Packhouses for potatoes and onions still stack many of their net bags by hand. A small machine builder that supplies them wants a gantry robot that stacks net bags on a pallet, and expects to build 25 a year. It will sell to packhouses with low halls, one hand pallet truck and an existing bagging line.

A full bag weighs 10 to 25 kg and lies about 630 x 420 x 180 mm. Layers must interlock and the stack's sides must stand straight enough for transport. The net must not be torn. The air is dusty and damp soil falls from the bags. The robot works about 2,000 hours a year. Fence and control cabinet stand apart and are supplied separately.

| Need | Target or limit |
|---|---|
| Output | 300 bags an hour |
| Rated load, wherever a bag is carried | 50 kg |
| Pallet, standing on the floor | 1,200 x 1,000 x 144 mm |
| Stack height with pallet | at least 1,600 mm |
| Height at which bags are received | at most 420 mm |
| Floor space with infeed | at most 3.5 x 4.3 m |
| Overall height | at most 3.5 m |
| Clear width for the pallet truck | at least 1,600 mm |
| Mass without cabinet, fence and bags | at most 1,300 kg |
| Supply | 400 V three-phase, 4.8 kW; air at 6 bar |
| Safety | EN 415-4; at rest, nothing raised may sink when power, air or a drive fails |
| Build cost | at most €38,000 |

**Design reasoning**

## Twelve seconds a bag

At 300 bags an hour, each has 12 s. Three bags across and two along make a layer of 1,260 x 1,050 mm. Bags lie both ways in a layer, so the head must turn them by 90°. Every second layer is reversed to interlock. Nine layers of 182 mm reach 1,782 mm.

Three cases size the machine: 50 kg at the far end of the reach; a raised load without power, air or chain; and 600,000 bags a year.

## What rises, and how often

| Choice | Taken | Rejected, and why |
|---|---|---|
| Height of the head | The gantry rises once a layer | A vertical arm under a fixed gantry: for 1,600 mm of stack it needs about 1,270 mm of stroke and 300 mm of guide, so its top reaches about 3.5 m. The collar that shapes the stack would need its own lift |
| Bringing bags up | Separate roller elevator | The gantry fetches each bag: 1 m down and up at 250 mm/s takes 8 of the 12 s |
| Support | Two columns, gantry overhanging the pallet | Four columns: two more rails and chains, and posts where the truck enters |
| Infeed | Across the machine | In line: its 2.2 m would break the 3.5 m limit |
| Grip | Two combs under the bag | Suction: a net leaks |

## Two columns and a long overhang

The turning axis reaches x = -1,540. Bridge, carriage, head and bag weigh about 150 kg. With gantry and collar they put about 3.5 kN m on the lift guides. Two blocks 460 mm apart on each column take it. With the carriage fully to one side, that column gets about 2.2 kN m: 2,200 / 0.46 = 4.8 kN a block. This load runs sideways on the rail, so its seat and reference edge are milled after the column is welded. Shims take up the remaining error.

Each column is a 290 x 120 channel in 6 mm steel, open inward, with the chain inside. The gantry's side beams are 80 x 160 aluminium profile, about 8 kg/m against 18 for steel tube with 5 mm walls. With the carriage to one side, a beam carries about 1,040 N at 1,245 mm from its bracket's outer screws and sags about 1 mm.

One 40 mm shaft drives both chains. Half the load's torque, 120 N m, twists its 1.74 m by 0.6° and lowers the near side 0.6 mm. Two motors would need synchronising. A 12B-1 chain breaks at 28.9 kN, nearly seven times the whole load.

## Force needed and force available

| Axis | Needed | Rated |
|---|---|---|
| Lift, 1.5 kW | 425 kg x 9.81 = 4,170 N | 5,600 N |
| Travel, 0.75 kW | 150 kg x 3 m/s² = 450 N | 540 N |
| Cross, 0.37 kW | 115 kg x 2.5 m/s² = 290 N | 360 N |
| Turn, 0.18 kW | 5.5 kg m² x 6 rad/s² = 33 N m | 38 N m |
| Each comb | 245 N at the tips x 0.15 m = 37 N m | 48 N m |
| Elevator, 1.5 kW | 110 kg x 9.81 = 1,080 N | 1,300 N |
| Conveyor, 0.37 kW | three 50 kg bags, friction 0.4: 24 N m | 30 N m |

In short starts the motors must also speed up their own rotors, and the elevator its load. For this, travel, cross, turn and elevator have peaks of 1,000 N, 650 N, 70 N m and 2,000 N.

The cost aim decides the drives: induction motors on standard reducers, with inverters, instead of servos. Travel and elevator use 25 AT10 belts. The cross axis has a rack, because carriage and stroke take 1,174 of the bridge beam's 1,260 mm and leave no room for belt pulleys.

## Combs between rollers

Cradle rollers stand 95 mm apart and are 50 mm thick. Tines 30 mm wide pass between them with 7.5 mm on each side. With 31 N on its tip, 230 mm from the upright leg, a 30 x 6 tine sees 7,100 / 180 = 39 MPa, low enough for repeated loading. Round tips spare the net; trials with full bags must show that it doesn't tear. Check valves hold the combs if the supply stops. They sit in the cylinders' own ports: at the solenoid valve, they would let a comb open if the tube to its cylinder broke, and a dropped bag can hit someone. A leaking piston seal still opens a comb, so each cylinder must get a rod lock before release; the model has none yet. A short pilot tube from each port's line opens the other port's check valve; whether the combs open fast enough this way has to be timed.

The collar hangs from the gantry. Its rear wall is lower, with a turned-down rim 95 mm under the carried bag.

## Holding a raised load

The lift motor has a spring brake. Each column rail also has a 3,300 N brake, closed by springs and opened by air. With the carriage fully to one side, that side weighs about 2,400 N, so each brake holds its own side without motor or chain.

The elevator's cradle has only its motor's 16 N m brake: 16 x 7.5 / 0.051 = 2,350 N against 1,080 N. That holds it without power, but not if its belt or reducer fails; then it can fall on someone. Before release the cradle must get brakes on the mast's rails, closed by springs whenever it stands and together strong enough for the full 1,080 N with a margin. Its guide blocks already sweep 1,942 of the rails' 1,980 mm, so mast and rails must grow to make room. Still to be worked out are brakes that last for 1.2 million closings a year, two for each bag, that pass the mast's top splice plates, only 5 mm behind the blocks, and that get air on the moving cradle.

## Twenty-five a year: cut, fold, saw

Nothing is tooled. Plates carry most of their holes from the cutter; folds replace many welded corners.

| Pieces | Material | Process, and what it asks |
|---|---|---|
| Columns, top beam, collar, conveyor | S235 | Laser and brake; parallel folds, then welding or screws |
| Combs | S355 | Laser; three folds, from the tips inward |
| Base beams, floor frame, cradle | S235 tube | Sawn and welded |
| Gantry beams, bridge, mast | 6063 profile | Sawn; slots replace most machining |
| Carriage and corner plates | 6061, 12 mm | Laser, drilled and tapped |
| Belt heads | 6061 bar | Milled in two set-ups |
| Lift, cross, pinion and elevator shafts, spindle, clevis pins | C45 | Ground or turned |
| Pinion | C45 | Hobbed, hardened |
| Cable trays | DX51D | Laser and brake |

Rails, chains, belts, geared motors, ISO 15552 cylinders, rollers, bearings and valves are bought. Guides have wipers against soil, and the turning head's bearings are sealed. The belt heads' 6005 bearings are listed open and must be ordered sealed.

## Cables on three moving axes

Power, bus and air hang in a loop from the far column to the gantry, then run through two energy chains of 75 mm radius. Air and the valve's lead reach the head through the hollow spindle. Another loop serves the cradle. The boxes on column, gantry, carriage and mast stand have keyed sockets, so their cables can be unplugged for service.

## Assembly and service

Columns get their rails first, then floor frame, top beam and lift drive join them. The gantry is built on trestles, slid between the columns, shimmed, and levelled at the chain anchors. Bridge, carriage, head and collar follow, then conveyor and elevator. Jack screws tension the belts from outside; slotted straps take up the chains.

## Check against the brief

| Target | Verdict |
|---|---|
| 300 bags/h | To be tested. The cradle's cycle adds up to about 7.2 s, the head's to 4.8 s |
| 50 kg | To be tested with a proof load; the drive figures above allow it |
| Pallet | Met: the collar, 1,384 x 1,064 mm inside, passes round it |
| Stack 1,600 mm | Met: 1,782 mm |
| Receiving height 420 mm | Met: 370 mm |
| Floor 3.5 x 4.3 m | Met: about 3.08 x 3.80 m, or 3.3 x 3.80 m with the head turning at the far end of its travel |
| Height 3.5 m | Met: 3,176 mm over the lifting eyes |
| Truck width 1,600 mm | Met: 1,830 mm between the feet |
| Mass 1,300 kg | Estimated at 1,050 kg by assemblies, nearer 1,180 kg by pieces; to be weighed |
| 400 V, 4.8 kW | To be tested. Motor ratings, with the rollers' 0.15 kW, add up to 4.82 kW before losses, so the controller halves the elevator's speed while the lift runs, which leaves 4.07 kW. Motors this small lose more than the 15% left over, so travel must also wait for the lift: 3.32 kW |
| EN 415-4, load held | Missed: the elevator's cradle falls if its belt or reducer fails, and a bag if a comb's cylinder leaks. The gantry holds at rest by calculation, and the combs, without supply, by the check valves in their cylinders' ports; conformity and catching a moving gantry to be tested |
| €38,000 | Not costed; to be priced for 25 a year before release |
| 2,000 hours a year | Not shown; the life of guides, belts and reducers must be worked out |

Weak spots remain. Bags fall at least 250 mm, since the opening combs must clear the layer being filled; bruising is still to be tested. The collar leaves 62 mm beyond the layer at each end, so end bags can spread; its end walls must move in as far as the opening combs allow, before straight sides can be tested. The raised collar clears the stack by 63 mm, but a usual hand truck, lifting its forks to 200 mm, raises this pallet by 100 mm. The collar must rise at least 37 mm further. The full cross stroke of 400 mm each way would drive the head into the collar's hangers. Beside them the controller keeps it at least 20 mm clear at every angle: the stroke shrinks to 240 mm with the head straight, 320 mm with it turned by 90°, and 170 mm at the angles between, where its corners swing out to 499 mm. The layer needs 210 and 315 mm, so the head must finish turning before it runs out that far beside the hangers. The model still has the cradle without rail brakes, and the short mast and rails.

design.py (build123d, millimetres) builds the pieces and their assembly, and ends with product, the parts list, where each made piece names the folder of its shop programs. Part 1 of 6:

FILE: design.py
"""Two-column portal palletizer for net bags.

X runs from the pallet to the bag elevator, Y from the near column to the far one, Z up.
"""

import math
from collections import defaultdict, namedtuple
from functools import cache

from build123d import *


X, Y, Z = Vector(1, 0, 0), Vector(0, 1, 0), Vector(0, 0, 1)
NEAR, FAR = SIDES = (-1, 1)
UPRIGHT = (Align.CENTER, Align.CENTER, Align.MIN)

# ISO metric threads, and DIN 6885 keys by shaft: width, height, depth in the shaft
PITCH = {4: 0.7, 5: 0.8, 6: 1, 8: 1.25, 10: 1.5, 12: 1.75, 14: 2, 16: 2, 20: 2.5}
TAP_DRILL = {4: 3.3, 5: 4.2, 6: 5, 8: 6.8, 10: 8.5, 12: 10.2, 14: 12, 16: 14, 20: 17.5}
CLEAR = {4: 4.5, 5: 5.5, 6: 6.6, 8: 9, 10: 11, 12: 13.5, 14: 16, 16: 17.5, 20: 22}
KEY = {25: (8, 7, 4), 30: (8, 7, 4), 40: (12, 8, 5)}
HUB_KEYWAY, KEY_PLAY = 3.3, 0.06  # depth in the hub, and its D10 width
SUNK_HEAD = 2.24  # ISO 10642 head over thread
CAP_HEAD = {4: 7, 5: 8.5, 6: 10, 8: 13, 10: 16, 12: 18, 14: 21, 16: 24}
BUTTON_HEAD = {5: (9.5, 2.75), 6: (10.5, 3.3), 8: (14, 4.4)}
HEX_KEY = {4: (3, 2.5), 5: (4, 3), 6: (5, 4), 8: (6, 5), 10: (8, 6), 12: (10, 8), 14: (12, 10), 16: (14, 10)}  # cap heads, and low heads
NUT = {5: (8, 4.7), 6: (10, 5.2), 8: (13, 6.8), 12: (18, 10.8), 20: (30, 18)}
WASHER = {8: (8.4, 16, 1.6), 10: (10.5, 20, 2), 16: (17, 30, 3)}
LEAD_IN, GROUND_LEAD_IN = 0.5, 0.3

# Portal
HEIGHT = 3100
COLUMN_W, COLUMN_D, COLUMN_T, COLUMN_R = 290, 120, 6, 8
COLUMN_IN, COLUMN_FOOT = 810, 70
COLUMN_OUT, COLUMN_TOP = COLUMN_IN + COLUMN_D, HEIGHT - COLUMN_T
WEB_IN, ROOM_W = COLUMN_OUT - COLUMN_T, COLUMN_W - 2 * COLUMN_T
NECK_Z, NECK_T, NECK_NOTCH = 2870, 20, 132  # the plate that takes the top beam
SOLE_TOP, SOLE_T = 260, 12  # the plate that takes the floor frame
BED_W, BED_T, BED_L, BED_Y = 90, 20, 2410, 824
SEAT_DEEP, SEAT_W, SHIM_T = 3, 36, 2  # the rail's seat, milled in the welded column, and the shims that take up what the weldments stray
BED_X = (BED_W - ROOM_W) / 2
RIB_T, RIB_Z, RIB_SNIPE = 6, [490 + 560 * k for k in range(5)], 14
LUG_NOSE, LUG_T, LUG_Z, LIFT_BUFFER = 20, 15, (365, 2855), (40, 30)  # each buffer stands 10 past an end of the lift
LIMIT_X, LIMIT_Z, LIMIT_LUG_T = -165, (430, 2790), 6  # the limit switches see the lift bracket's face over the last 40 of the lift
GUSSET_X, GUSSET_TOP, GUSSET_T = (-335, 175), 570, 10
BASE_X, BASE_W, BASE_H, BASE_T, BASE_R, BASE_Z = (-1010, 650), 80, 100, 4, 8, 100
BASE_Y, BASE_L = COLUMN_OUT + BASE_W / 2, BASE_X[1] - BASE_X[0]
FOOT_INSET, FOOT_PAD, FOOT_D, FOOT_H = 45, (80, 60, 20), 110, 150
COVER_EDGE, COVER_GAP, COVER_T, COVER_L = -3, 5, 2, 1295
COVER_Z = [1560 + s * COVER_L / 2 for s in SIDES]  # two lengths to a column
COVER_SCREWS, COVER_SCREW_Y = (-560, 0, 560), 828
BEAM_H, BEAM_T, BEAM_R, HAUNCH_H, HAUNCH_FLAT, HAUNCH_END = 130, 5, 6, 220, 125, 235
BEAM_END_T, EYE_W, EYE_H, EYE_D = 16, 250, 75, 24
BEAM_HALF = COLUMN_IN - BEAM_END_T
BEAM_BOLTS = [(x, z - HEIGHT) for x in (-115, 115) for z in (2915, 3060)]
TIE, TIE_T, TIE_R = 50, 3, 6
TIES = ((-114, 105), (114, 180))  # x and z of the two floor ties
TIE_FLANGE_T, TIE_FLANGE_H = 10, 150
TIE_BOLTS = [(x, z) for x in (-55, 55) for z in (95, 195)]

# Lift: 12B-1 chain on 19 teeth inside each column
LIFT_X, LIFT_Z, LIFT_D, LIFT_PLAY = 30, 3020, 40, 0.05
CHAIN_Y, CHAIN_PITCH, CHAIN_TEETH, CHAIN_SPAN = 872, 19.05, 19, 140.5
CHAIN_ROLLER, CHAIN_PLATE, CHAIN_PIN, CHAIN_GAP, CHAIN_INNER, CHAIN_W = 12, 16, 5.7, 11.7, 15.6, 22.7  # ISO 606; widths inside and over the inner link, and over the pins
CHAIN_R = CHAIN_PITCH / 2 / math.sin(math.pi / CHAIN_TEETH)
SPROCKET_D, SPROCKET_T, SPROCKET_HUB, SPROCKET_KEY = 125, 11, (70, 36), (14, 32)
RETURN_Z, RETURN_W, RETURN_RING = LIFT_Z - CHAIN_SPAN * CHAIN_PITCH, 20, 30
STRAP_W, STRAP_T, STRAP_SCREWS, CHAIN_TAKE_UP = 50, 16, (95, 145), 30  # the return sprocket hangs on a slotted strap
ANCHOR_LINK, LINK_PLATE_T, LINK_RING, LINK_L = 47.5, 1.8, 10, 48  # pitches from the top sprocket down to the connecting link; its plates, spacer rings and extended pins
ANCHOR_T, ANCHOR_H, ANCHOR_SCREW, ANCHOR_ADJUST = 25, 100, 35, 10  # each anchor slides half a pitch up and down, to level the gantry
ANCHOR_FORK, ANCHOR_NOTCH, LINK_DEEP = (24, 17.2), 6, 8.2  # the fork clears the riveted pins by 1.3
STRAND_X, ANCHOR_Z = LIFT_X - CHAIN_R, LIFT_Z - ANCHOR_LINK * CHAIN_PITCH
ANCHOR_X = STRAND_X + LINK_DEEP - ANCHOR_T / 2
KEEPER_W, KEEPER_T, KEEPER_SCREWS = 60, 4, [(x, -LINK_L / 2) for x in (-22, 22)]
PAD_T, SHAFT_HOLE = 20, 50
TORQUE_T, TORQUE_BORE, TORQUE_EYE, TORQUE_PAD = 12, 70, (-135, -120), (50, 15)  # the geared motor rides on its shaft, and leans on a torque arm
TORQUE_OUTLINE = ((50, -80), (50, 80), (-50, 80), (-175, -125), (-125, -162), (-60, -80))
TORQUE_BUSH, TORQUE_SLEEVE, SHAFT_COLLAR = (32, 20), (22, 24), (63, 18, 10)  # the collars are DIN 705 A
RAIL_BRAKE_Z, RAIL_BRAKE_ENDS, RAIL_BRAKE_W, RAIL_BRAKE_PORT = 140, (-70, 34), 80, (-50, 35)  # one on each rail, between its blocks; ends and port from the middle of its screws
LIFT_RANGE = (-1580, 220)

# Aluminium profiles: 8 mm slots on a 40 mm grid
GRID, PROFILE_T, PROFILE_R, SLOT, SLOT_LIP, SLOT_W, SLOT_DEEP = 40, 3, 3, 8.2, 3, 16, 11
SLOT_BOSS, CORE_BOSS, CORE_THREAD = (21, 13.5), 15, 25
BAR_W, BAR_T = 15, 5

# Recirculating ball guides: rail, block, block's holes and screws
Guide = namedtuple("Guide", "rail_w rail_h rail_screw seat w length h gap across along screw thread")
GUIDE_20 = Guide(20, 17.5, 5, 10, 44, 78, 30, 4.6, 32, 36, 5, 6.5)
GUIDE_30 = Guide(28, 26, 8, 14, 60, 98, 45, 6, 40, 40, 8, 12)
Z_RAIL_L, Z_RAIL_Z, Z_RAIL_PITCH, Z_BLOCKS = 2400, 1610, 80, (-230, 230)
X_RAIL_L, Y_RAIL_L, MAST_RAIL_L, RAIL_PITCH = 2460, 1140, 1980, 120  # size 20 has holes every 60; every second one is plugged and not drawn
MAST_RAIL_PITCH = 60  # the mast's rails take the cradle's moment sideways, and have a class 12.9 screw in every hole

# Gantry
SIDE_W, SIDE_H, SIDE_X, SIDE_Y, SIDE_Z = 80, 160, (-1685, 785), 730, 2290
SIDE_IN, SIDE_OUT, SIDE_TOP, SIDE_UNDER = SIDE_Y - SIDE_W / 2, SIDE_Y + SIDE_W / 2, SIDE_Z + SIDE_H / 2, SIDE_Z - SIDE_H / 2
SIDE_MID, SIDE_L = sum(SIDE_X) / 2, SIDE_X[1] - SIDE_X[0]
FRONT_W, FRONT_H, FRONT_Z, FRONT_CORE = 200, 100, 2310, (60, 30)
BAR_BEAM_W, BAR_BEAM_H, BAR_BEAM_CORE = 80, 120, (20, 40)  # rear member, bridge beam and mast
REAR_Z = 2295
PLATE_T = 12  # all aluminium plates
MEMBER_L = 2 * (SIDE_IN - PLATE_T)
BRACKET_T = 10
BRACKET_EDGE = ((-295, 80), (-160, 305), (-20, 305), (290, 75))  # upper half, about the side beam's middle
BRACKET_WINDOWS = (((-205, 85), (-160, 160)), ((45, 165), (190, 55)))
BRACKET_BOLTS = [(x, z) for x in (-255, -110, 0, 240) for z in (-60, 60)]
X_RAIL_Y = SIDE_Y - GRID / 2

# Belt heads and 25 AT10 belts; the head's origin is the pulley's axis on the beam's middle plane
BELT_W, BELT_T, BELT_PITCH, BELT_TOOTH, BELT_Y = 25, 2, 10, (5, 7.3, 2.5), 16
PULLEY_D, PULLEY_TEETH, PULLEY_DROP, PULLEY_HUB, PULLEY_KEY = 100, 32, 32, 30, (15.5, 25)
HEAD_X, HEAD_Z = (-100, 80), (-88, 60)
POCKET_X, POCKET_Z, POCKET_R, HEAD_BORE = -78, (-68, 56), 11, 38
HEAD_BOLTS = [(x, FRONT_Z - SIDE_TOP + PULLEY_DROP + z) for x in (-FRONT_CORE[0], FRONT_CORE[0]) for z in (-FRONT_CORE[1], FRONT_CORE[1])]
HEAD_COVER_SCREWS, HEAD_BUFFER = ((-89, 48), (-89, -78), (-10, -78), (68, -78)), (30, 53)
HEAD_COVER_T, MOTOR_COVER_T, COUNTERBORE, COVER_THREAD = 3, 10, (14, 9), 18
PULLEY_Z = SIDE_TOP - PULLEY_DROP
PULLEY_X = (SIDE_X[0] - HEAD_X[1], SIDE_X[1] + HEAD_X[1])
LAP_X, LAP_BOLTS_X = 165, (120, 150)  # how far a corner plate laps its beam
SHAFT_D, BEARING_D, BEARING_W, RING_D = 25, 47, 12, 32  # bearing 6005
SEAT_GRIP = 0.02  # N7
BEARING_SEAT = BEARING_D - SEAT_GRIP
WASHER_T, END_GAP, END_THREAD = 8, 0.5, 20
SPACER_GAP, ELEVATOR_FLOAT = 1, 1.5  # end play before and behind a hollow shaft, so that reducer and belt head don't load each other's bearings
IDLER_BEARINGS = (2, 18)
CLAMP_L, CLAMP_W, CLAMP_T, CLAMP_SCREWS = 140, 44, 10, [(x, y) for x in (-58, 58) for y in (-16, 16)]
BUFFER, BUFFER_THREAD = (34, 30), 14  # each takes 67 J in 14 mm
TRAVEL_LIMIT_X = (-1190, 550)  # the bridge's dog passes a limit switch about 170 before each end
FRONT_EAR, REAR_EAR, CROSS_BUFFER_X = (70, 77), (95, 77), 72  # the travel buffers stand on ears of the corner plates
JACK, JACK_GAP, JACK_SCREW, JACK_Z = (20, 60, 12), 3, (6, 45), -48  # blocks whose screws tension the belts
JACK_BOLTS = [(JACK_GAP + JACK[0] / 2, s * GRID / 2) for s in SIDES]

# Bridge and carriage
BRIDGE_X, CARRIAGE_Y = -1360, 140
TRAVEL_RANGE, CROSS_REACH = (-140, 1935), 400
BRIDGE_UNDER = SIDE_TOP + GUIDE_20.h
BRIDGE_FOOT = BRIDGE_UNDER + PLATE_T
BRIDGE_Z = BRIDGE_FOOT + BAR_BEAM_H / 2
BRIDGE_HALF, END_L, END_W, END_H, END_CHAMFER = 630, 138, 100, 130, 3
END_BOLTS, END_SEAT = [(x, y) for x in (-38, 38) for y in (20, 85)], 20
SHOE_L, X_BLOCKS = 300, (-110, 110)
STRIKER_W, STRIKER_EDGES, STRIKER_T, STRIKER_SCREWS, STRIKER_THREAD = 44, (-12, 24), 6, (-12, 12), 12
DOG_D, DOG_L, DOG_THREAD, TRAVEL_DOG_Y = 25, 26, 16, 654  # the switches' targets
DOG_BAR, DOG_BAR_Y, DOG_BAR_SCREW_Y = 30, (570, 682), 672
Y_RAIL_Z, Y_BLOCKS = BRIDGE_FOOT + GRID / 2, (-100, 100)
CHEEK_IN = BAR_BEAM_W / 2 + GUIDE_20.h  # from a beam's middle to its guide blocks' faces
MODULE, PINION_TEETH, BACKLASH, RACK, RACK_X, PINION_HUB = 2, 30, 0.15, 20, -GRID / 2, (40, 30)  # rack and pinion
PINION_Z = BRIDGE_FOOT + BAR_BEAM_H + RACK - MODULE + MODULE * PINION_TEETH / 2
FLOOR_Z, FLOOR_FRONT, FLOOR_HALF, FLOOR_SCREWS = 2378, -112, 135, (-115, -45, 45, 115)
BACK_HALF, BACK_TOP, TOWER_HALF, TOWER_TOP, HOSE_Z, HOSE_HOLE, CROSS_STRIKER_Z = 187, 2462, 80, 2686, 2400, 21, 2398
HANGER_W, HANGER_H, HANGER_SCREWS = 64, 68, (-20, 20)
HOOD_FRONT, HOOD_BACK, HOOD_T, HOOD_SKIRT, HOOD_EDGE, HOOD_SCREWS = -78, 86, 2, 2500, 2558, (2590, 2660)
TRAY_W, TRAY_H, TRAY_T = 58, 28, 1.5  # cable trays
X_TRAY_L, X_TRAY_Z, X_TRAY_SCREWS = 1090, 2213.5, (-440, 0, 440)
X_TRAY_X = [-410 + s * X_TRAY_L / 2 for s in SIDES]
Y_TRAY_X, Y_TRAY_HALF, CABLE_WAY = 120, 725, (40, -575, -510)

# Energy chains: each has its fixed end in a tray
CARRIER_W, CARRIER_H, CARRIER_R = 40, 25, 75
CARRIER_END, CARRIER_WALL, CARRIER_SCREWS = 30, 3, (-9, 9)
X_CARRIER_Y, X_CARRIER_FIXED, X_CARRIER_MOVING, X_CARRIER_BEND = -659, -385, 62, -1400  # the moving end from the bridge's middle
Y_CARRIER_END, Y_CARRIER_BEND = 165, 470  # the fixed end from the bridge's middle, and the moving end from the carriage's
X_CARRIER_Z, Y_CARRIER_Z = X_TRAY_Z + TRAY_T, BRIDGE_FOOT + TRAY_T
CARRIER_RISE = 2 * CARRIER_R + CARRIER_H
CARRIER_ARM_T, CARRIER_ARM_L, CARRIER_ARM_FOOT, CARRIER_ARM_SCREWS = 4, 60, 10, [(Y_CARRIER_END + y, 2422) for y in (-10, 10)]

# Turning head; its origin is the top of the head plate, on the turning axis
TURN_X, HEAD_TOP, TURN_RANGE = BRIDGE_X - 40, 2200, (-90, 90)
PALM_W, PALM_L = 540, 850
SPINDLE_D, SPINDLE_TOP_D, SPINDLE_BORE, SPINDLE_PILOT, SPINDLE_FLANGE, SPINDLE_PCD = 35, 30, 15, (50, 8), (96, 12), 76
SPINDLE_SEAT, SPINDLE_THREAD, SPINDLE_L, SPINDLE_KEY = (44, 16), (35, 1.5, 66), 170, (115, 50)
TURN_BEARING, TURN_BEARINGS, NUT_D, NUT_H = (62, 14, 44), (16, 40), 52, 8  # 7007 and KM7
TURN_SEAT = TURN_BEARING[0] - SEAT_GRIP
HOUSING_D, HOUSING_Z, HOUSING_FLANGE, HOUSING_PCD, HOUSING_SHOULDER = 88, 14, (138, 12), 120, 55
TURN_STOP, TURN_STOP_D, TURN_STOP_T, TURN_DOG_R = (58, 95), 144, 10, 70  # the edges of the stop's horns, and its ring
STOP_PIN, STOP_PIN_R, STOP_PIN_SCREWS, TURN_BUFFER_Z = (40, 25, 65), 95, (-10, 10), 47  # a buffer on the pin meets the stop at 95 degrees each way
PIVOT_X, PIVOT_DROP, PIVOT_Y, PIVOT_D = 200, 50, 410, 20
PIVOT_BLOCK, PIVOT_SCREWS, BUSH = (50, 20, 58), (-16, 16), (23, 30, 1.5)
COMB_T, TINE_W, TINE_PITCH, TINES = 6, 30, 95, 8
COMB_L = (TINES - 1) * TINE_PITCH + TINE_W
COMB_PATH = ((80, -105), (80, -147), (10, -176), (-150, -176))  # its inner face, outward and up from the pivot
COMB_R, COMB_SLOT, COMB_RANGE = 10, (40, 34, 106), 70
COMB_SHAFT_L = 2 * (PIVOT_Y + PIVOT_BLOCK[1] / 2 + BUSH[2] + END_GAP)
LEVER_L, LEVER_Y, PIN_D, PIN_PLAY = 60, 372, 16, 0.1  # levers and cylinders
CYLINDER_BORE, CYLINDER_W, STROKE, CYLINDER_REAR, FORK_W = 50, 64, 70, -139, 32  # ISO 15552, with an ISO 8140 clevis on its rod
REAR_PIN_D, REAR_SLOT, REAR_FORK_W, REAR_THROAT = 12, 32, 60, 15  # rear clevis ISO 15552 MP2
PIN_X = PIVOT_X - LEVER_L * math.sin(math.radians(COMB_RANGE / 2))
PIN_DROP = PIVOT_DROP + LEVER_L * math.cos(math.radians(COMB_RANGE / 2))
LEVER_T, EYE_R = 15, 15
POST_X, POST_T, POST_SCREWS = (-27, 13), 31.75, (-18, 4)  # 1 1/4 inch bar
VALVE, VALVE_SCREWS = (120, 50, 30), (-20, 20)

# Forming collar
COLLAR_X, COLLAR_Z, COLLAR_HALF, COLLAR_T = -900, 1625, (692, 532), 3
COLLAR_LIP, COLLAR_SKIRT, COLLAR_FLARE, FLARE_ANGLE = 20, 200, 190, 45
ENTRY_FLARE, ENTRY_RETURN = 80, 40  # the bags come in over the rear wall, 95 above its turned-down rim
COLLAR_RIBS, HANGER_X, HANGER_SPAN, HANGER_Y, HANGER_T, HANGER_TOP_T = (-470, 0, 470), 517, 140, (715, 770), 5, 10
HANGER_KNEE, HANGER_BOLTS = 1970, [(x, y) for x in (-35, 35) for y in (-GRID / 2, GRID / 2)]

# Bag elevator and its roller cradle
MAST_FRONT, MAST_Y, MAST_Z = 970, -335, (205, 2195)
MAST_X, MAST_L, MAST_BACK = MAST_FRONT + BAR_BEAM_H / 2, MAST_Z[1] - MAST_Z[0], MAST_FRONT + BAR_BEAM_H
MAST_RAIL_X, MAST_BLOCKS, MAST_CLAMP_Z, ELEVATOR_RANGE = MAST_FRONT + GRID / 2, (268, 372), 320, (0, 1760)
STAND_W, STAND_D, STAND_T, STAND_TOP, STAND_BOLTS = 120, 60, 4, 930, (330, 600, 870)
STAND_BASE, STAND_BASE_X, ANCHOR_HOLES = (300, 300, 15), 1045, (18, 120)
ARM_Y = MAST_Y - (STAND_W + TIE) / 2
SLIDE_X, SLIDE_W, SLIDE_Z, SLIDE_SCREWS = 916, 200, (170, 575), (250, 400, 550)
CHEEK_X, CHEEK_Z = (SLIDE_X + PLATE_T, 1014), (225, 575)
STALK_X, STALK_Z, STALK_T, STALK_SCREWS = (950, 1020, 1060), (535, 570, 740), 6, (965, 1000)
LOOP_Y, LOOP_Z, LOOP_R, LOOP_ARM_W, LOOP_ARM_T, LOOP_TIES = -140, 1660, 60, 40, 4, (-10, 10)  # an arm holds the fixed end of the cradle's cable loop
ELEVATOR_LIMIT_Z = (660, 2020)  # the stalk's lower edge passes a limit switch about 100 over the bottom and 250 under the top
STOP_BLOCK, STOP_BLOCK_SCREWS = (160, 30, 35), (-60, 60)
LINE_X, LINE_Z, LINE_W = 515, 370, 480  # middle, top and width of conveyor and cradle
ROLLER_D, ROLLER_L, ROLLERS, DRIVEN_ROLLERS, AXLE_D = 50, 440, 9, (1, 4, 7), 12
ROLLER_Y = [(k - ROLLERS // 2) * TINE_PITCH for k in range(ROLLERS)]
TUBE_W, TUBE_H, TUBE_T, TUBE_R, TUBE_Z, TUBE_X, TUBE_Y = 40, 60, 5, 8, 200, 250, (-410, 440)
STOP_Y, STOP_W, STOP_T, STOP_TOP = 320, 70, 10, 490  # the bag stop stands between two rollers and between the tines' tips
RUNG_Y = (MAST_Y - 50, MAST_Y + 50, STOP_Y + STOP_T + TUBE_W / 2)
RACK_T, RACK_FOOT, RACK_L, FINGER_W, FINGER_TOP, FINGER_ROOT = 4, 30, 800, 40, 362, 258
RACK_SCREWS, RACK_SCREW_X = [k * 2.5 * TINE_PITCH for k in (-1.4, -0.6, 0.6, 1.4)], 19
CRADLE_END_T, CRADLE_END_TOP, EAR_X, EAR_TOP = 5, 410, (735, 780, 820), 550
EYE_AT, EYE_ARM, EYE_ARM_T = (930, 275, 455), 40, 6
PHOTOCELL_D, LENS, RUN_ON = 18, 48, 40  # M18 x 1; from its seat to its lens; how far a bag runs on past a beam

# Infeed conveyor
DRUM_Y, DRUM_D, DRUM_L, DRUM_T, DISC_T = (-490, -2570), 80, 420, 4, 10
CROWN, CROWN_L = 1.5, 105  # both drums taper toward their ends, and so centre the band
BAND_W, BAND_T = 400, 5
DRUM_Z = LINE_Z - BAND_T - DRUM_D / 2
FRAME_Y, FRAME_Z, FRAME_T, FRAME_LIP, TAKE_UP = (-2660, -420), (262, 369), 4, 26, 20
BACKING_T, BACKING_Y, BACKING_NOTCH = 15, (-30, 15), 30
DECK_Y, DECK_T, DECK_LIP, DECK_SCREWS, DECK_SCREW_Z = (-2480, -560), 3, 40, [-1520 + k * 560 for k in (-1.5, -0.5, 0.5, 1.2)], 345
TRESTLE_Y, TRESTLE_T, TRESTLE_H, TRESTLE_LIP = (-660, -2450), 5, 190, 60
TRESTLE_FOOT, TRESTLE_FEET, LIP_SCREW_X = (80, 105), (190, 38), 223
TRESTLE_SCREWS = [(s * LIP_SCREW_X, y) for s in SIDES for y in (24, 46)]
GUARD_T, GUARD_Y, GUARD_LEGS, GUARD_SCREWS = 2, -2665, (200, 55), (25, 175)  # round the tail drum
INFEED_EYE_AT, EYE_POST, EYE_POST_Z, EYE_POST_SCREWS = (785, -615, 415), (50, 5), (325, 440), (20, 38)

# The work: 25 kg net bags, five to a layer
BAG, LAYERS, PALLET, CONVEYOR_BAG_Y = (420, 630, 182), 9, (1200, 1000, 144), -1790
LAST_BAG = (BAG[1] / 2, BAG[1] / 2)  # the place in the top layer that the held bag fills
FEED = INFEED_EYE_AT[1] + RUN_ON - BAG[1] / 2 - CONVEYOR_BAG_Y  # how far the next bag rides, to wait for the cradle

# Flange bearing units UCF208 and UCFL205
Unit = namedtuple("Unit", "bore holes screw flange boss boss_h ring ring_l grub")
UCF208 = Unit(40, [(x, y) for x in (-51, 51) for y in (-51, 51)], 14, 15, 96, 36, 56, 51, 8)
UCFL205 = Unit(25, [(0, -49.5), (0, 49.5)], 14, 14, 68, 27, 37, 36, 6)
UNIT_L = 130
UNITS = {"UCF208": UCF208, "UCFL205": UCFL205}

# Geared motors: the output's axis is z, from the mounting face; the motor lies along +x, offset along y
Geared = namedtuple("Geared", "offset half thick stand bore screw motor_d motor_l box brake ratio kw kg")
GEARED = {
    "Lift": Geared(10, 80, 130, 12, LIFT_D, 12, 176, 420, Y, 20, 34, 1.5, 48),
    "Travel": Geared(63, 72, 106, 36, SHAFT_D, 8, 156, 270, -Y, 5, 7.5, 0.75, 17),
    "Cross": Geared(-50, 58, 86, 34, SHAFT_D, 8, 138, 205, Y, 4, 5, 0.37, 10),
    "Turn": Geared(-63, 72, 86, 22, SPINDLE_TOP_D, 8, 124, 172, -Y, 0, 50, 0.18, 10),
    "Elevator": Geared(63, 72, 106, 66, SHAFT_D, 8, 156, 300, Z, 16, 7.5, 1.5, 23),
    "Conveyor": Geared(-50, 58, 86, 34, SHAFT_D, 8, 138, 205, Z, 0, 15, 0.37, 10),
}
BELL_L, OUTPUT_KEY, MOTOR_BOX, COWL_SHARE, FIN_H = 15, 50, (90, 90, 38), 0.36, 9
WHEEL_W, CASE_THREAD, ROTOR_SHAFT, SHIELD_T, FAN_ROOM, ENCODER = 24, 15, 20, 12, 24, (58, 30)

# Terminal boxes: middle, size, the way to the wall, ears, screw, and glands (place, way out, cable)
Enclosure = namedtuple("Enclosure", "at size back ears screw glands")
EAR_T, BOX_T, GLAND_L = 4, 2, 12
POWER, ROLLING, SIGNAL, AIR, PILOT, LEAD, EARTH = 12, 10, 8, 8, 6, 5, 4  # cable and tube diameters
COLUMN_EARTH, BRACKET_EARTH, EARTH_LUG = (-10, 1380), (268, 40), (22, 4, 1)  # M6 earth screws, and a lug's reach, height and thickness
BASE_BOX = Enclosure((0, COLUMN_OUT + 60, 1650), (220, 120, 300), -Y, [(x, -60, z) for x in (-100, 100) for z in (-165, 165)], 6, {
    "loop power": ((90, 40, -150), -Z, POWER), "loop bus": ((90, 15, -150), -Z, SIGNAL), "loop air": ((90, -10, -150), -Z, AIR),
    "floor power": ((40, -20, -150), -Z, POWER), "floor bus": ((15, -20, -150), -Z, SIGNAL), "dump valve": ((-60, 20, -150), -Z, LEAD), "low limit": ((-35, -20, -150), -Z, LEAD),
    "air supply": ((-20, 25, -150), -Z, AIR), "earth": ((COLUMN_EARTH[0], -45, -150), -Z, EARTH), "motor": ((-50, -20, 150), Z, POWER), "encoder": ((20, -20, 150), Z, SIGNAL), "high limit": ((-85, -20, 150), Z, LEAD),
    "motor connector": ((-110, 0, -90), -X, 36), "control connector": ((-110, 0, -20), -X, 30), "bus connector": ((-110, 0, 40), -X, 12)})
GANTRY_BOX = Enclosure((430, SIDE_OUT + 40, 2270), (160, 80, 120), -Y, [(x, -40, 0) for x in (-95, 95)], 8, {
    "loop power": ((20, 24, -60), -Z, POWER), "loop bus": ((0, 2, -60), -Z, SIGNAL), "loop air": ((-20, -20, -60), -Z, AIR), "home": ((60, -20, -60), -Z, LEAD), "front limit": ((-60, -20, -60), -Z, LEAD),
    "power": ((80, -22, -46), X, ROLLING), "bus": ((80, 0, -46), X, SIGNAL), "air": ((80, 22, -46), X, AIR), "near brake": ((80, 22, -20), X, PILOT), "far brake": ((-50, -18, 60), Z, PILOT),
    "motor": ((-80, -21, 46), -X, POWER), "encoder": ((-80, -21, 24), -X, SIGNAL), "earth": ((-80, -26, -20), -X, EARTH)})
CARRIAGE_BOX = Enclosure((BRIDGE_X + CHEEK_IN + PLATE_T + 32, CARRIAGE_Y, 2482), (64, 110, 70), -X, [(-32, y, 0) for y in (-68, 68)], 5, {
    "power": ((-10, 55, 18), Y, ROLLING), "bus": ((7, 55, 18), Y, SIGNAL), "air": ((22, 55, 18), Y, AIR),
    "cross motor": ((32, -40, 18), X, SIGNAL), "cross encoder": ((32, -18, 18), X, LEAD), "turn motor": ((32, 42, 18), X, SIGNAL), "turn encoder": ((32, 20, 18), X, LEAD),
    "head air": ((32, -9, -16), X, AIR), "head lead": ((32, 9, -16), X, LEAD), "home": ((32, 34, -16), X, LEAD), "turn home": ((32, -34, -16), X, LEAD)})
STAND_BOX = Enclosure((MAST_BACK + 50, MAST_Y + STAND_W / 2 + 35, 780), (100, 70, 160), -Y, [(STAND_D / 2 - 50, -35, z) for z in (-95, 95)], 4, {
    "floor power": ((18, -18, -80), -Z, POWER), "floor bus": ((38, -18, -80), -Z, SIGNAL), "conveyor motor": ((18, 18, -80), -Z, SIGNAL), "conveyor encoder": ((38, 18, -80), -Z, LEAD),
    "motor": ((-8, 18, -80), -Z, SIGNAL), "encoder": ((-35, 18, -80), -Z, LEAD), "cradle": ((0, 18, 80), Z, SIGNAL), "home": ((-35, 18, 80), Z, LEAD),
    "infeed": ((-8, -18, -80), -Z, LEAD), "tail": ((-35, -18, -80), -Z, LEAD), "high limit": ((35, 18, 80), Z, LEAD)})
CRADLE_BOX = Enclosure((850, RUNG_Y[1] + TUBE_W / 2 + 25, TUBE_Z + 10), (70, 50, 60), -Y, [(x, -25, -10) for x in (-46, 46)], 5, {
    "loop": ((22, 10, 30), Z, SIGNAL), "photocell": ((20, 25, -12), Y, LEAD),
    **{f"roller {k}": ((-22 + 18 * i, 25, 14), Y, LEAD) for i, k in enumerate(DRIVEN_ROLLERS)}})
TAIL_BOX = Enclosure((LINE_X + LINE_W / 2 + 30, -2250, 315), (60, 70, 70), -X, [(-30, y, -15) for y in (-48, 48)], 5, {"lead": ((0, 0, -35), -Z, LEAD)})
BOXES = {"Base": BASE_BOX, "Gantry": GANTRY_BOX, "Carriage": CARRIAGE_BOX, "Stand": STAND_BOX, "Cradle": CRADLE_BOX, "Tail": TAIL_BOX}
DUMP_AT, DUMP, DUMP_SCREWS = (-45, 1100), (90, 60, 50), (-55, 55)  # the air's inlet valve, behind the far column
SWITCH_L, SWITCH_W, SWITCH_H, SWITCH_FOOT = 45, 20, 20, 10


# ---------------------------------------------------------------- features


def put(point, up=Z, along=None):
    """The place whose z axis is up and whose x axis is along."""
    return Plane(Vector(*point), x_dir=along or (X if abs(up.X) < 0.01 else Z.cross(up)), z_dir=up).location


def spot(frame, *point):
    return (frame * Pos(*point)).position


def go(frame, way):
    """A direction of the frame, in the world."""
    return spot(frame, way) - frame.position


def lay(point, along, across, thick):
    """The place of a plate whose x and y axes run along and across, and whose middle plane passes through the point."""
    up = along.cross(across)
    return put(Vector(*point) - up * (thick / 2), up, along)


def row(length, pitch):
    """As many places as fit on a length, about its middle."""
    count = int((length - 40) // pitch) + 1
    return [(k - (count - 1) / 2) * pitch for k in range(count)]


def circle_of(pcd, count, start=0):
    turns = [math.radians(start + 360 * k / count) for k in range(count)]
    return [(pcd / 2 * math.cos(a), pcd / 2 * math.sin(a)) for a in turns]


def shifted(points, dx, dy):
    return [(x + dx, y + dy) for x, y in points]


def level(points, z):
    return [(x, y, z) for x, y in points]


def span(x0, x1, y0, y1, radius=0, mode=Mode.ADD):
    """A rectangle by its edges, in a sketch."""
    with Locations(((x0 + x1) / 2, (y0 + y1) / 2)):
        if radius:
            RectangleRounded(abs(x1 - x0), abs(y1 - y0), radius, mode=mode)
        else:
            Rectangle(abs(x1 - x0), abs(y1 - y0), mode=mode)


def outline(points, radius=0, mode=Mode.ADD):
    """A polygon in a sketch, with its corners rounded."""
    face = Face(Wire.make_polygon([(x, y, 0) for x, y in points]))
    add(face.fillet_2d(radius, face.vertices()) if radius else face, mode=mode)


def pierce(points, d):
    with Locations(*points):
        Circle(d / 2, mode=Mode.SUBTRACT)


def block(x0, x1, y0, y1, z0, z1, mode=Mode.ADD):
    with Locations(((x0 + x1) / 2, (y0 + y1) / 2, (z0 + z1) / 2)):
        Box(abs(x1 - x0), abs(y1 - y0), abs(z1 - z0), mode=mode)


def boss(spots, way, d, length, mode=Mode.ADD):
    """Cylinders that start at the spots and run along way."""
    with Locations(*[put(p, way) for p in spots]):
        Cylinder(d / 2, length, align=UPRIGHT, mode=mode)


def drill(spots, way, d, depth):
    boss(spots, way, d, depth, Mode.SUBTRACT)


def drill_blind(spots, way, d, depth):
    """Holes that end in the drill's point."""
    drill(spots, way, d, depth)
    with Locations(*[put(Vector(*p) + way * depth, way) for p in spots]):
        Cone(d / 2, 0, 0.3 * d, align=UPRIGHT, mode=Mode.SUBTRACT)


def tap(spots, way, d, depth):
    """Blind tapped holes: the thread, and the tap drill's run-on."""
    drill(spots, way, d, depth)
    drill_blind(spots, way, TAP_DRILL[d], depth + 3 * PITCH[d])


def sink(spots, way, d, depth):
    """Clearance holes with a countersink for ISO 10642."""
    with Locations(*[put(p, -way) for p in spots]):
        CounterSinkHole(CLEAR[d] / 2, SUNK_HEAD * d / 2, depth, counter_sink_angle=90)


def turned(points, axis=Axis.Z, mode=Mode.ADD):
    """Revolves a section given as (diameter, place along the axis)."""
    corners = [(d / 2, 0, t) if axis == Axis.Z else (t, 0, d / 2) for d, t in points]
    revolve(Face(Wire.make_polygon(corners)), axis, mode=mode)


def hexagon(across, z0, z1, mode=Mode.ADD):
    with BuildSketch(Plane.XY.offset(z0)) as flats:
        RegularPolygon(across / 2, 6, major_radius=False)
    extrude(flats.sketch, amount=z1 - z0, mode=mode)


def keyway(d, middle, length):
    """A key's seat on the +x side of a shaft along z."""
    width, _, deep = KEY[d]
    with BuildSketch(Plane.YZ.offset(d / 2 - deep)) as seat:
        with Locations((0, middle)):
            SlotOverall(length, width, rotation=90)
    extrude(seat.sketch, amount=deep + 1, mode=Mode.SUBTRACT)


def hub_keyway(d, z0, z1):
    half = (KEY[d][0] + KEY_PLAY) / 2
    block(0, d / 2 + HUB_KEYWAY, -half, half, z0, z1, Mode.SUBTRACT)


def tube(w, h, wall, radius, length):
    """A length of hollow section along z."""
    with BuildSketch() as section:
        RectangleRounded(w, h, radius)
        RectangleRounded(w - 2 * wall, h - 2 * wall, radius - wall, mode=Mode.SUBTRACT)
    extrude(section.sketch, amount=length)


def slot_places(side):
    count = int(side // GRID)
    return [(k - (count - 1) / 2) * (GRID if count > 2 else side - GRID) for k in range(count)]


@cache
def profile_section(w, h, core, slotted=True):
    """An aluminium profile with a screw port in each corner; without slots, webs tie the ports to its walls."""
    slots = [Location((x, s * h / 2), 90 - 90 * s) for x in slot_places(w) for s in SIDES]
    slots += [Location((s * w / 2, y), -90 * s) for y in slot_places(h) for s in SIDES]
    ports = [(i * core[0], j * core[1]) for i in SIDES for j in SIDES]
    half = [(SLOT / 2, 1), (SLOT / 2, -SLOT_LIP), (SLOT_W / 2, -SLOT_LIP), (SLOT_W / 2, 3 - SLOT_DEEP), (SLOT_W / 2 - 3, -SLOT_DEEP)]
    with BuildSketch() as section:
        RectangleRounded(w, h, PROFILE_R)
        Rectangle(w - 2 * PROFILE_T, h - 2 * PROFILE_T, mode=Mode.SUBTRACT)
        with Locations(*ports):
            Rectangle(CORE_BOSS, CORE_BOSS)
        if slotted:
            with Locations(*slots):
                Rectangle(*SLOT_BOSS, align=(Align.CENTER, Align.MAX))
                outline(half + [(-x, y) for x, y in reversed(half)], mode=Mode.SUBTRACT)
        else:
            with Locations(*[(s * core[0], 0) for s in SIDES]):
                Rectangle(PROFILE_T, h - PROFILE_T)
        pierce(ports, TAP_DRILL[8])
    return section.sketch


def profile(w, h, core, length, tapped=False, slotted=True):
    """A profile along z, about its middle; tapped: with M8 in the ports at both ends."""
    with BuildPart() as part:
        extrude(profile_section(w, h, core, slotted), amount=length / 2, both=True)
        for end in SIDES if tapped else ():
            drill([(i * core[0], j * core[1], end * length / 2) for i in SIDES for j in SIDES], Z * -end, 8, CORE_THREAD)
    return part.part


class Fold:
    """Sheet with parallel bends along x. legs: the underside's lengths from corner to corner; angles: + folds up; leg base lies about y = 0."""

    def __init__(self, t, radius, legs, angles, base):
        self.t, self.radius, self.legs, self.angles = t, radius, legs, angles
        self.k = 0.38 if radius <= t else 0.43
        self.setback = [0, *((radius + t * (a > 0)) * math.tan(math.radians(abs(a) / 2)) for a in angles), 0]
        self.heading = [sum(angles[:i]) - sum(angles[:base]) for i in range(len(legs))]
        self.way = [Vector(0, math.cos(math.radians(a)), math.sin(math.radians(a))) for a in self.heading]
        corners, flats, v = [Vector()], [], 0
        for i, leg in enumerate(legs):
            corners.append(corners[-1] + self.way[i] * leg)
            flats.append((v, v + leg - self.setback[i] - self.setback[i + 1]))
            v = flats[-1][1] + math.radians(abs((*angles, 0)[i])) * (radius + self.k * t)
        self.corners = [c - corners[base] - Y * (legs[base] / 2) for c in corners]
        shift = self.setback[base] - legs[base] / 2 - flats[base][0]
        self.flats = [(a + shift, b + shift) for a, b in flats]
        self.edges = self.flats[0][0], self.flats[-1][1]

    def flat(self, leg, distance):
        """Where a point of a leg, so far from the leg's first corner, lies in the blank."""
        return self.flats[leg][0] + distance - self.setback[leg]

    def bent(self, blank):
        """The blank as it comes off the brake."""
        def strip(v0, v1):
            return (blank & Face.make_rect(9000, v1 - v0, Plane((0, (v0 + v1) / 2, 0)))).faces()

        parts = []
        for i, (v0, v1) in enumerate(self.flats):
            place = Location(self.corners[i] + self.way[i] * self.setback[i], (self.heading[i], 0, 0)) * Location((0, -v0, 0))
            parts += [place * Solid.extrude(face, Z * self.t) for face in strip(v0, v1)]
            for face in strip(v1, self.flats[i + 1][0]) if i < len(self.angles) else ():
                x0, x1, angle = face.bounding_box().min.X, face.bounding_box().max.X, self.angles[i]
                cut = Face(Wire.make_polygon([(x0, v1, 0), (x1, v1, 0), (x1, v1, self.t), (x0, v1, self.t)]))
                hinge = Axis((0, v1, self.radius + self.t), X) if angle > 0 else Axis((0, v1, -self.radius), -X)
                parts.append(place * Solid.revolve(cut, abs(angle), hinge))
        return parts[0].fuse(*parts[1:]).clean()


def block_holes(guide, x=0, y=0, upright=False):
    """The four screws of a guide block at x, y whose rail runs along x, or upright along y."""
    dx, dy = (guide.across, guide.along) if upright else (guide.along, guide.across)
    return [(x + i * dx / 2, y + j * dy / 2) for i in SIDES for j in SIDES]


def case_holes(name):
    """A geared motor's four through holes: along the motor, and across."""
    half = GEARED[name].half
    return [(i * (half - 12), j * (half / 2 - 4)) for i in SIDES for j in SIDES]


def case_end(name):
    """From a geared motor's mounting face to the outer end of its hollow shaft."""
    return GEARED[name].stand + GEARED[name].thick + 4


def case_middle(name):
    return GEARED[name].stand + GEARED[name].thick / 2


def ears(box):
    return [Vector(*box.at) + Vector(*ear) for ear in box.ears]


def swapped(points):
    return [(y, x) for x, y in points]


# ---------------------------------------------------------------- portal

COLUMN = Fold(COLUMN_T, COLUMN_R, [COLUMN_D, COLUMN_W, COLUMN_D], [90, 90], 1)
COLUMN_COVER = Fold(COVER_T, COVER_T, [15, COLUMN_W / 2 + COVER_T - COVER_EDGE, 35], [90, 90], 1)
TOP_BEAM = Fold(BEAM_T, BEAM_R, [HAUNCH_H, COLUMN_W, HAUNCH_H], [90, 90], 1)
LIFT_AXIS = (LIFT_X, LIFT_Z - HEIGHT)
SEAT_Y = (-GUIDE_30.rail_w / 2, SEAT_W - GUIDE_30.rail_w / 2)


def column_blank(side):
    with BuildSketch() as blank:
        span(0, COLUMN_TOP - COLUMN_FOOT, *COLUMN.edges)
        if side == FAR:
            pierce([(LIFT_Z - COLUMN_FOOT, -LIFT_X)], SHAFT_HOLE)
    return blank.sketch


def column(side):
    """A channel that opens toward the other column; x runs up it."""
    with BuildPart() as part:
        add(COLUMN.bent(column_blank(side)))
        flange = -side * COLUMN_W / 2
        drill([(z + dz - COLUMN_FOOT, flange, COLUMN_OUT - COVER_SCREW_Y) for z in COVER_Z for dz in COVER_SCREWS], Y * side, 6, COLUMN_T)
        if side == FAR:
            screws = [*((p.X, p.Z) for p in ears(BASE_BOX)), COLUMN_EARTH, *((DUMP_AT[0], DUMP_AT[1] + z) for z in DUMP_SCREWS)]
            drill([(z - COLUMN_FOOT, -x, 0) for x, z in screws], Z, BASE_BOX.screw, COLUMN_T)
    return part.part


@cache
def make_near_column():
    return column(NEAR)


@cache
def make_far_column():
    return column(FAR)


@cache
def make_column_cap():
    with BuildPart() as part:
        with BuildSketch() as plan:
            span(-COLUMN_W / 2, COLUMN_W / 2, 0, COLUMN_D)
            fillet(plan.vertices().group_by(Axis.Y)[-1], COLUMN_R + COLUMN_T)
        extrude(amount=COLUMN_T)
    return part.part


@cache
def make_neck_plate():
    """Takes the top beam's bolts; the sprocket passes through its notch."""
    with BuildPart() as part:
        with BuildSketch():
            span(-ROOM_W / 2, ROOM_W / 2, NECK_Z - HEIGHT, COLUMN_TOP - HEIGHT)
            pierce([LIFT_AXIS], NECK_NOTCH)
            span(LIFT_X - NECK_NOTCH / 2, LIFT_X + NECK_NOTCH / 2, LIFT_AXIS[1], 0, mode=Mode.SUBTRACT)
            pierce(BEAM_BOLTS, 16)
        extrude(amount=NECK_T)
    return part.part


@cache
def make_sole_plate():
    with BuildPart() as part:
        with BuildSketch():
            span(-ROOM_W / 2, ROOM_W / 2, 0, SOLE_TOP - COLUMN_FOOT)
            pierce(shifted(TIE_BOLTS, 0, -COLUMN_FOOT), 12)
        extrude(amount=SOLE_T)
    return part.part


@cache
def make_rail_bed():
    """One wall of its seat is the rail's reference edge."""
    with BuildPart() as part:
        block(-BED_L / 2, BED_L / 2, -BED_W / 2, BED_W / 2, 0, BED_T)
        block(-BED_L, BED_L, *SEAT_Y, BED_T - SEAT_DEEP, BED_T, Mode.SUBTRACT)
        drill([(z, 0, 0) for z in row(Z_RAIL_L, Z_RAIL_PITCH)], Z, GUIDE_30.rail_screw, BED_T)
    return part.part


@cache
def make_bed_rib():
    depth, snipe = WEB_IN - BED_Y - BED_T, RIB_SNIPE
    with BuildPart() as part:
        with BuildSketch():
            outline([(0, 0), (BED_W, 0), (BED_W, depth), (snipe, depth), (0, depth - snipe)])
        extrude(amount=RIB_T)
    return part.part


@cache
def make_stop_lug():
    """Reaches from the column's corner to the lift bracket's edge, and carries a buffer there."""
    half, back = BED_W / 2, WEB_IN - SIDE_OUT - BRACKET_T / 2
    with BuildPart() as part:
        with BuildSketch() as plan:
            outline([(-half, -LUG_NOSE), (half, -LUG_NOSE), (half, back), (RIB_SNIPE - half, back), (-half, back - RIB_SNIPE)])
            fillet(plan.vertices().group_by(Axis.Y)[0], 6)
            pierce([(0, 0)], 10)
        extrude(amount=LUG_T)
    return part.part


@cache
def make_switch_lug():
    """Lies on the edge of the column's flange, and carries a limit switch."""
    half = -LIMIT_X - ROOM_W / 2
    with BuildPart() as part:
        with BuildSketch():
            span(-SWITCH_W / 2 - 5, SWITCH_L - SWITCH_W / 2 + 5, -half, half, 3)
            pierce([(0, 0)], 8)
        extrude(amount=LIMIT_LUG_T)
    return part.part


@cache
def make_strap_pad():
    """y is the height over the return sprocket."""
    low, high = STRAP_SCREWS
    with BuildPart() as part:
        with BuildSketch():
            span(-STRAP_W / 2, STRAP_W / 2, low - STRAP_W / 2, high + STRAP_W / 2, 6)
            pierce([(0, y) for y in STRAP_SCREWS], 16)
        extrude(amount=PAD_T)
    return part.part


@cache
def make_return_strap():
    """Is pushed down until the chain's slack is gone, and clamped."""
    low, high = STRAP_SCREWS
    with BuildPart() as part:
        with BuildSketch():
            span(-STRAP_W / 2, STRAP_W / 2, -STRAP_W / 2, high + (CHAIN_TAKE_UP + STRAP_W) / 2, 6)
            pierce([(0, 0)], 16)
            with Locations((0, (low + high) / 2)):
                SlotCenterToCenter(high - low + CHAIN_TAKE_UP, CLEAR[16], rotation=90, mode=Mode.SUBTRACT)
        extrude(amount=STRAP_T)
    return part.part


@cache
def make_reducer_pad():
    """Takes the screw through the torque arm's bush."""
    wide, thick = TORQUE_PAD
    with BuildPart() as part:
        with BuildSketch():
            RectangleRounded(wide, wide, 6)
            pierce([(0, 0)], 12)
        extrude(amount=thick)
    return part.part


@cache
def make_gusset():
    high = GUSSET_TOP - BASE_Z - BASE_H
    with BuildPart() as part:
        with BuildSketch():
            outline([(GUSSET_X[0], 0), (GUSSET_X[1], 0), (COLUMN_W / 2, high), (-COLUMN_W / 2, high)], 3)
        extrude(amount=GUSSET_T)
    return part.part


@cache
def make_base_beam():
    with BuildPart() as part:
        tube(BASE_W, BASE_H, BASE_T, BASE_R, BASE_L)
        drill([(0, -BASE_H / 2, z) for z in (FOOT_INSET, BASE_L - FOOT_INSET)], Y, CLEAR[20], BASE_T)
    return part.part


@cache
def make_base_cap():
    with BuildPart() as part:
        with BuildSketch():
            RectangleRounded(BASE_W, BASE_H, BASE_R)
            pierce([(0, 10 - BASE_H / 2)], 6.6)  # vent and drain
        extrude(amount=BASE_T)
    return part.part


@cache
def make_foot_pad():
    with BuildPart() as part:
        with BuildSketch():
            RectangleRounded(*FOOT_PAD[:2], 8)
            pierce([(0, 0)], 20)
        extrude(amount=FOOT_PAD[2])
    return part.part


def column_cover_blank():
    with BuildSketch() as blank:
        span(-COVER_L / 2, COVER_L / 2, *COLUMN_COVER.edges, 2)
        pierce([(z, COLUMN_COVER.flat(2, COVER_SCREW_Y - COLUMN_IN + COVER_GAP)) for z in COVER_SCREWS], CLEAR[6])
    return blank.sketch


@cache
def make_column_cover():
    """Shuts the chain in, but for the slot that the anchor runs in."""
    with BuildPart() as part:
        add(COLUMN_COVER.bent(column_cover_blank()))
    return part.part


def top_beam_blank():
    deep, shallow, knee = (TOP_BEAM.flat(2, h) for h in (HAUNCH_H, BEAM_H, HAUNCH_H - 10))
    quarter = [(BEAM_HALF, deep), (COLUMN_IN - HAUNCH_FLAT, knee), (COLUMN_IN - HAUNCH_END, shallow)]
    half = quarter + [(-x, y) for x, y in reversed(quarter)]
    with BuildSketch() as blank:
        outline(half + [(-x, -y) for x, y in half])
    return blank.sketch


@cache
def make_top_beam():
    with BuildPart() as part:
        add(TOP_BEAM.bent(top_beam_blank()))
    return part.part


@cache
def make_beam_end_plate():
    """Its peak is the lifting eye."""
    w = COLUMN_W / 2
    with BuildPart() as part:
        with BuildSketch():
            outline([(-w, -HAUNCH_H), (w, -HAUNCH_H), (w, 0), (EYE_W / 2, 0), (0, EYE_H + 2), (-EYE_W / 2, 0), (-w, 0)], 8)
            pierce([(0, EYE_H / 2.5)], EYE_D)
            pierce([LIFT_AXIS], SHAFT_HOLE)
            pierce(BEAM_BOLTS, CLEAR[16])
            pierce(shifted(UCF208.holes, *LIFT_AXIS), UCF208.screw)
        extrude(amount=BEAM_END_T)
    return part.part


@cache
def make_beam_middle_plate():
    w, top, under, snipe = COLUMN_W / 2 - BEAM_T, -BEAM_T, -BEAM_H - 20, 12
    with BuildPart() as part:
        with BuildSketch():
            half = [(w - 30, under), (w, -BEAM_H), (w, top - snipe), (w - snipe, top)]
            outline(half + [(-x, y) for x, y in reversed(half)])
            pierce([LIFT_AXIS], SHAFT_HOLE)
            pierce(shifted(UCF208.holes, *LIFT_AXIS), UCF208.screw)
        extrude(amount=BEAM_END_T)
    return part.part


TIE_L = 2 * (COLUMN_IN - SHIM_T - TIE_FLANGE_T)
ARM_X = TIES[0][0] + TIE / 2

ARM_L = MAST_BACK + STAND_D - ARM_X
STAND_L = STAND_TOP - STAND_BASE[2]


@cache
def make_tie():
    with BuildPart() as part:
        tube(TIE, TIE, TIE_T, TIE_R, TIE_L)
        drill([(0, -TIE / 2, TIE_L / 2)], Y, 4.5, TIE_T)  # vent
    return part.part


def tie_plate(thick):
    with BuildPart() as part:
        with BuildSketch():
            span(-COLUMN_W / 2, COLUMN_W / 2, 0, TIE_FLANGE_H, 6)
            pierce(shifted(TIE_BOLTS, 0, -COLUMN_FOOT), CLEAR[12])
        extrude(amount=thick)
    return part.part


@cache
def make_tie_flange():
    return tie_plate(TIE_FLANGE_T)


@cache
def make_tie_shim():
    """Its thickness is chosen to set the two rails parallel."""
    return tie_plate(SHIM_T)


@cache
def make_floor_arm():
    with BuildPart() as part:
        tube(TIE, TIE, TIE_T, TIE_R, ARM_L)
    return part.part


@cache
def make_mast_stand():
    """The screws into the mast go in through the wide holes in its back."""
    bolts = [(y, z - STAND_BASE[2]) for y in slot_places(BAR_BEAM_W) for z in STAND_BOLTS]
    with BuildPart() as part:
        tube(STAND_D, STAND_W, STAND_T, 2 * STAND_T, STAND_L)
        drill([(-STAND_D / 2, y, z) for y, z in bolts], X, CLEAR[8], STAND_T)
        drill([(STAND_D / 2, y, z) for y, z in bolts], -X, 18, STAND_T)
        drill([(0, STAND_W / 2, p.Z - STAND_BASE[2]) for p in ears(STAND_BOX)], -Y, STAND_BOX.screw, STAND_T)
    return part.part


@cache
def make_stand_cap():
    with BuildPart() as part:
        with BuildSketch():
            RectangleRounded(STAND_D, STAND_W, 2 * STAND_T)
        extrude(amount=STAND_T)
    return part.part


@cache
def make_stand_base():
    d, offset = ANCHOR_HOLES  # for M16 floor anchors
    with BuildPart() as part:
        with BuildSketch():
            RectangleRounded(*STAND_BASE[:2], 15)
            pierce([(i * offset, j * offset) for i in SIDES for j in SIDES], d)
        extrude(amount=STAND_BASE[2])
    return part.part


# ---------------------------------------------------------------- lift

TORQUE_Y = COLUMN_OUT + TORQUE_PAD[1] + TORQUE_SLEEVE[1] / 2
LIFT_FACE = TORQUE_Y + TORQUE_T / 2
LIFT_SHAFT = (-CHAIN_Y - 8, LIFT_FACE + case_end("Lift") + SHAFT_COLLAR[1] + 2)
LIFT_KEYS = [(s * (CHAIN_Y - SPROCKET_KEY[0]), SPROCKET_KEY[1]) for s in SIDES] + [(LIFT_FACE + case_middle("Lift"), 80)]
ANCHOR_CHAIN = CHAIN_Y - SIDE_OUT - BRACKET_T
ANCHOR_L, ANCHOR_JACK_Z = ANCHOR_CHAIN + LINK_L / 2, ANCHOR_Z + ANCHOR_H / 2 + ANCHOR_ADJUST - JACK_GAP
LIFT_SEATS = (*Z_BLOCKS, RAIL_BRAKE_Z)


def keyed_shaft(d, ends, keys, tapped=(), lead_in=LEAD_IN, play=0):
    """A shaft along z with its keyways, and M8 in the ends named."""
    with BuildPart() as part:
        boss([(0, 0, ends[0])], Z, d - play, ends[1] - ends[0])
        chamfer(part.edges().filter_by(GeomType.CIRCLE), lead_in)
        for middle, length in keys:
            keyway(d, middle, length)
        for end in tapped:
            tap([(0, 0, ends[end])], Z * (1 - 2 * end), 8, END_THREAD)
    return part.part


@cache
def make_lift_shaft():
    return keyed_shaft(LIFT_D, LIFT_SHAFT, LIFT_KEYS, lead_in=GROUND_LEAD_IN, play=LIFT_PLAY)


@cache
def make_chain_anchor():
    """Reaches from the lift bracket through the column's slot. The closed chain is laid into its fork, with the link's pins in two notches."""
    width, deep = ANCHOR_FORK
    with BuildPart() as part:
        block(-ANCHOR_H / 2, ANCHOR_H / 2, 0, ANCHOR_L, -ANCHOR_T / 2, ANCHOR_T / 2)
        block(-ANCHOR_H, ANCHOR_H, ANCHOR_CHAIN - width / 2, ANCHOR_CHAIN + width / 2, ANCHOR_T / 2 - deep, ANCHOR_T, Mode.SUBTRACT)
        with BuildSketch(Plane.XY.offset(ANCHOR_T / 2)):
            with Locations(*[(s * CHAIN_PITCH / 2, ANCHOR_CHAIN) for s in SIDES]):
                SlotCenterToCenter(LINK_L, ANCHOR_NOTCH, rotation=90)
        extrude(amount=-LINK_DEEP - ANCHOR_NOTCH / 2, mode=Mode.SUBTRACT)
        tap(level(shifted(KEEPER_SCREWS, 0, ANCHOR_CHAIN), ANCHOR_T / 2), -Z, 5, 11)
        tap([(s * ANCHOR_SCREW, 0, 0) for s in SIDES], Y, 10, 24)
    return part.part


@cache
def make_chain_keeper():
    """Shuts the anchor's fork over the chain; the origin is on the chain."""
    with BuildPart() as part:
        with BuildSketch():
            span(-KEEPER_W / 2, KEEPER_W / 2, -LINK_L / 2 - 8, LINK_L / 2, 4)
            pierce(KEEPER_SCREWS, CLEAR[5])
        extrude(amount=KEEPER_T)
    return part.part


@cache
def make_torque_arm():
    with BuildPart() as part:
        with BuildSketch():
            outline(TORQUE_OUTLINE, 15)
            pierce([(0, 0)], TORQUE_BORE)
            pierce([TORQUE_EYE], TORQUE_BUSH[0])
            pierce(swapped(case_holes("Lift")), GEARED["Lift"].screw)
        extrude(amount=TORQUE_T)
    return part.part


@cache
def make_block_shim():
    """Its thickness is chosen to fill the gap between the lift bracket and a guide block or rail brake."""
    with BuildPart() as part:
        with BuildSketch():
            RectangleRounded(GUIDE_30.w, GUIDE_30.w, 3)
            pierce(block_holes(GUIDE_30), CLEAR[8])
        extrude(amount=SHIM_T)
    return part.part


@cache
def make_lift_bracket():
    """Alike above and below its middle, but for the earth screw's hole, so that one plate serves both sides."""
    def whole(upper):
        return [*upper, *((x, -y) for x, y in reversed(upper))]

    anchor = [(ANCHOR_X, ANCHOR_Z - SIDE_Z + e * ANCHOR_SCREW) for e in SIDES]
    jack = [(ANCHOR_X + x, ANCHOR_JACK_Z - SIDE_Z + z) for z, x in JACK_BOLTS]
    with BuildPart() as part:
        with BuildSketch():
            outline(whole(BRACKET_EDGE), 20)
            for window in BRACKET_WINDOWS:
                outline(whole(window), 8, Mode.SUBTRACT)
            pierce(BRACKET_BOLTS, CLEAR[8])
            pierce([BRACKET_EARTH], 6)
            pierce(whole(jack), 8)
            with Locations(*whole(anchor)):
                SlotCenterToCenter(2 * ANCHOR_ADJUST, CLEAR[10], rotation=90, mode=Mode.SUBTRACT)
        extrude(amount=BRACKET_T)
        sink(level([p for z in (*LIFT_SEATS, -RAIL_BRAKE_Z) for p in block_holes(GUIDE_30, BED_X, z, True)], 0), Z, 8, BRACKET_T)
    return part.part


# ---------------------------------------------------------------- gantry

SIDE_CORE = (SIDE_W / 2 - GRID / 2, SIDE_H / 2 - GRID / 2)
LAP_BOLTS = [(x, SIDE_Z - PULLEY_Z + z) for x in LAP_BOLTS_X for z in slot_places(SIDE_H)[1::2]]
REAR_BOLTS = [(i * BAR_BEAM_CORE[0], REAR_Z - PULLEY_Z + j * BAR_BEAM_CORE[1]) for i in SIDES for j in SIDES]
SPLICE_BOLTS = [(x, PULLEY_DROP - BAR_BEAM_H / 2 + z) for x in LAP_BOLTS_X for z in slot_places(BAR_BEAM_H)[:2]]
MOTOR_FACE = SIDE_W / 2 + MOTOR_COVER_T  # from a belt head's middle plane
CROSS_SHAFT = (-SIDE_Y - PULLEY_HUB - END_GAP, SIDE_Y + MOTOR_FACE + case_end("Travel") + END_GAP)  # it floats, so that its washers don't load the bearings
CROSS_KEYS = [(s * (SIDE_Y + PULLEY_KEY[0]), PULLEY_KEY[1]) for s in SIDES] + [(SIDE_Y + MOTOR_FACE + case_middle("Travel"), OUTPUT_KEY)]


@cache
def make_side_beam():
    return profile(SIDE_W, SIDE_H, SIDE_CORE, SIDE_L)


@cache
def make_front_member():
    return profile(FRONT_W, FRONT_H, FRONT_CORE, MEMBER_L, tapped=True, slotted=False)


@cache
def make_rear_member():
    return profile(BAR_BEAM_W, BAR_BEAM_H, BAR_BEAM_CORE, MEMBER_L, tapped=True, slotted=False)


def slot_bar(length, pitch=RAIL_PITCH):
    """One long nut for all the screws of a rail."""
    with BuildPart() as part:
        block(-length / 2, length / 2, -BAR_W / 2, BAR_W / 2, -SLOT_LIP - BAR_T, -SLOT_LIP)
        drill([(x, 0, -SLOT_LIP) for x in row(length, pitch)], -Z, GUIDE_20.rail_screw, BAR_T)
    return part.part


@cache
def make_travel_slot_bar():
    return slot_bar(X_RAIL_L)
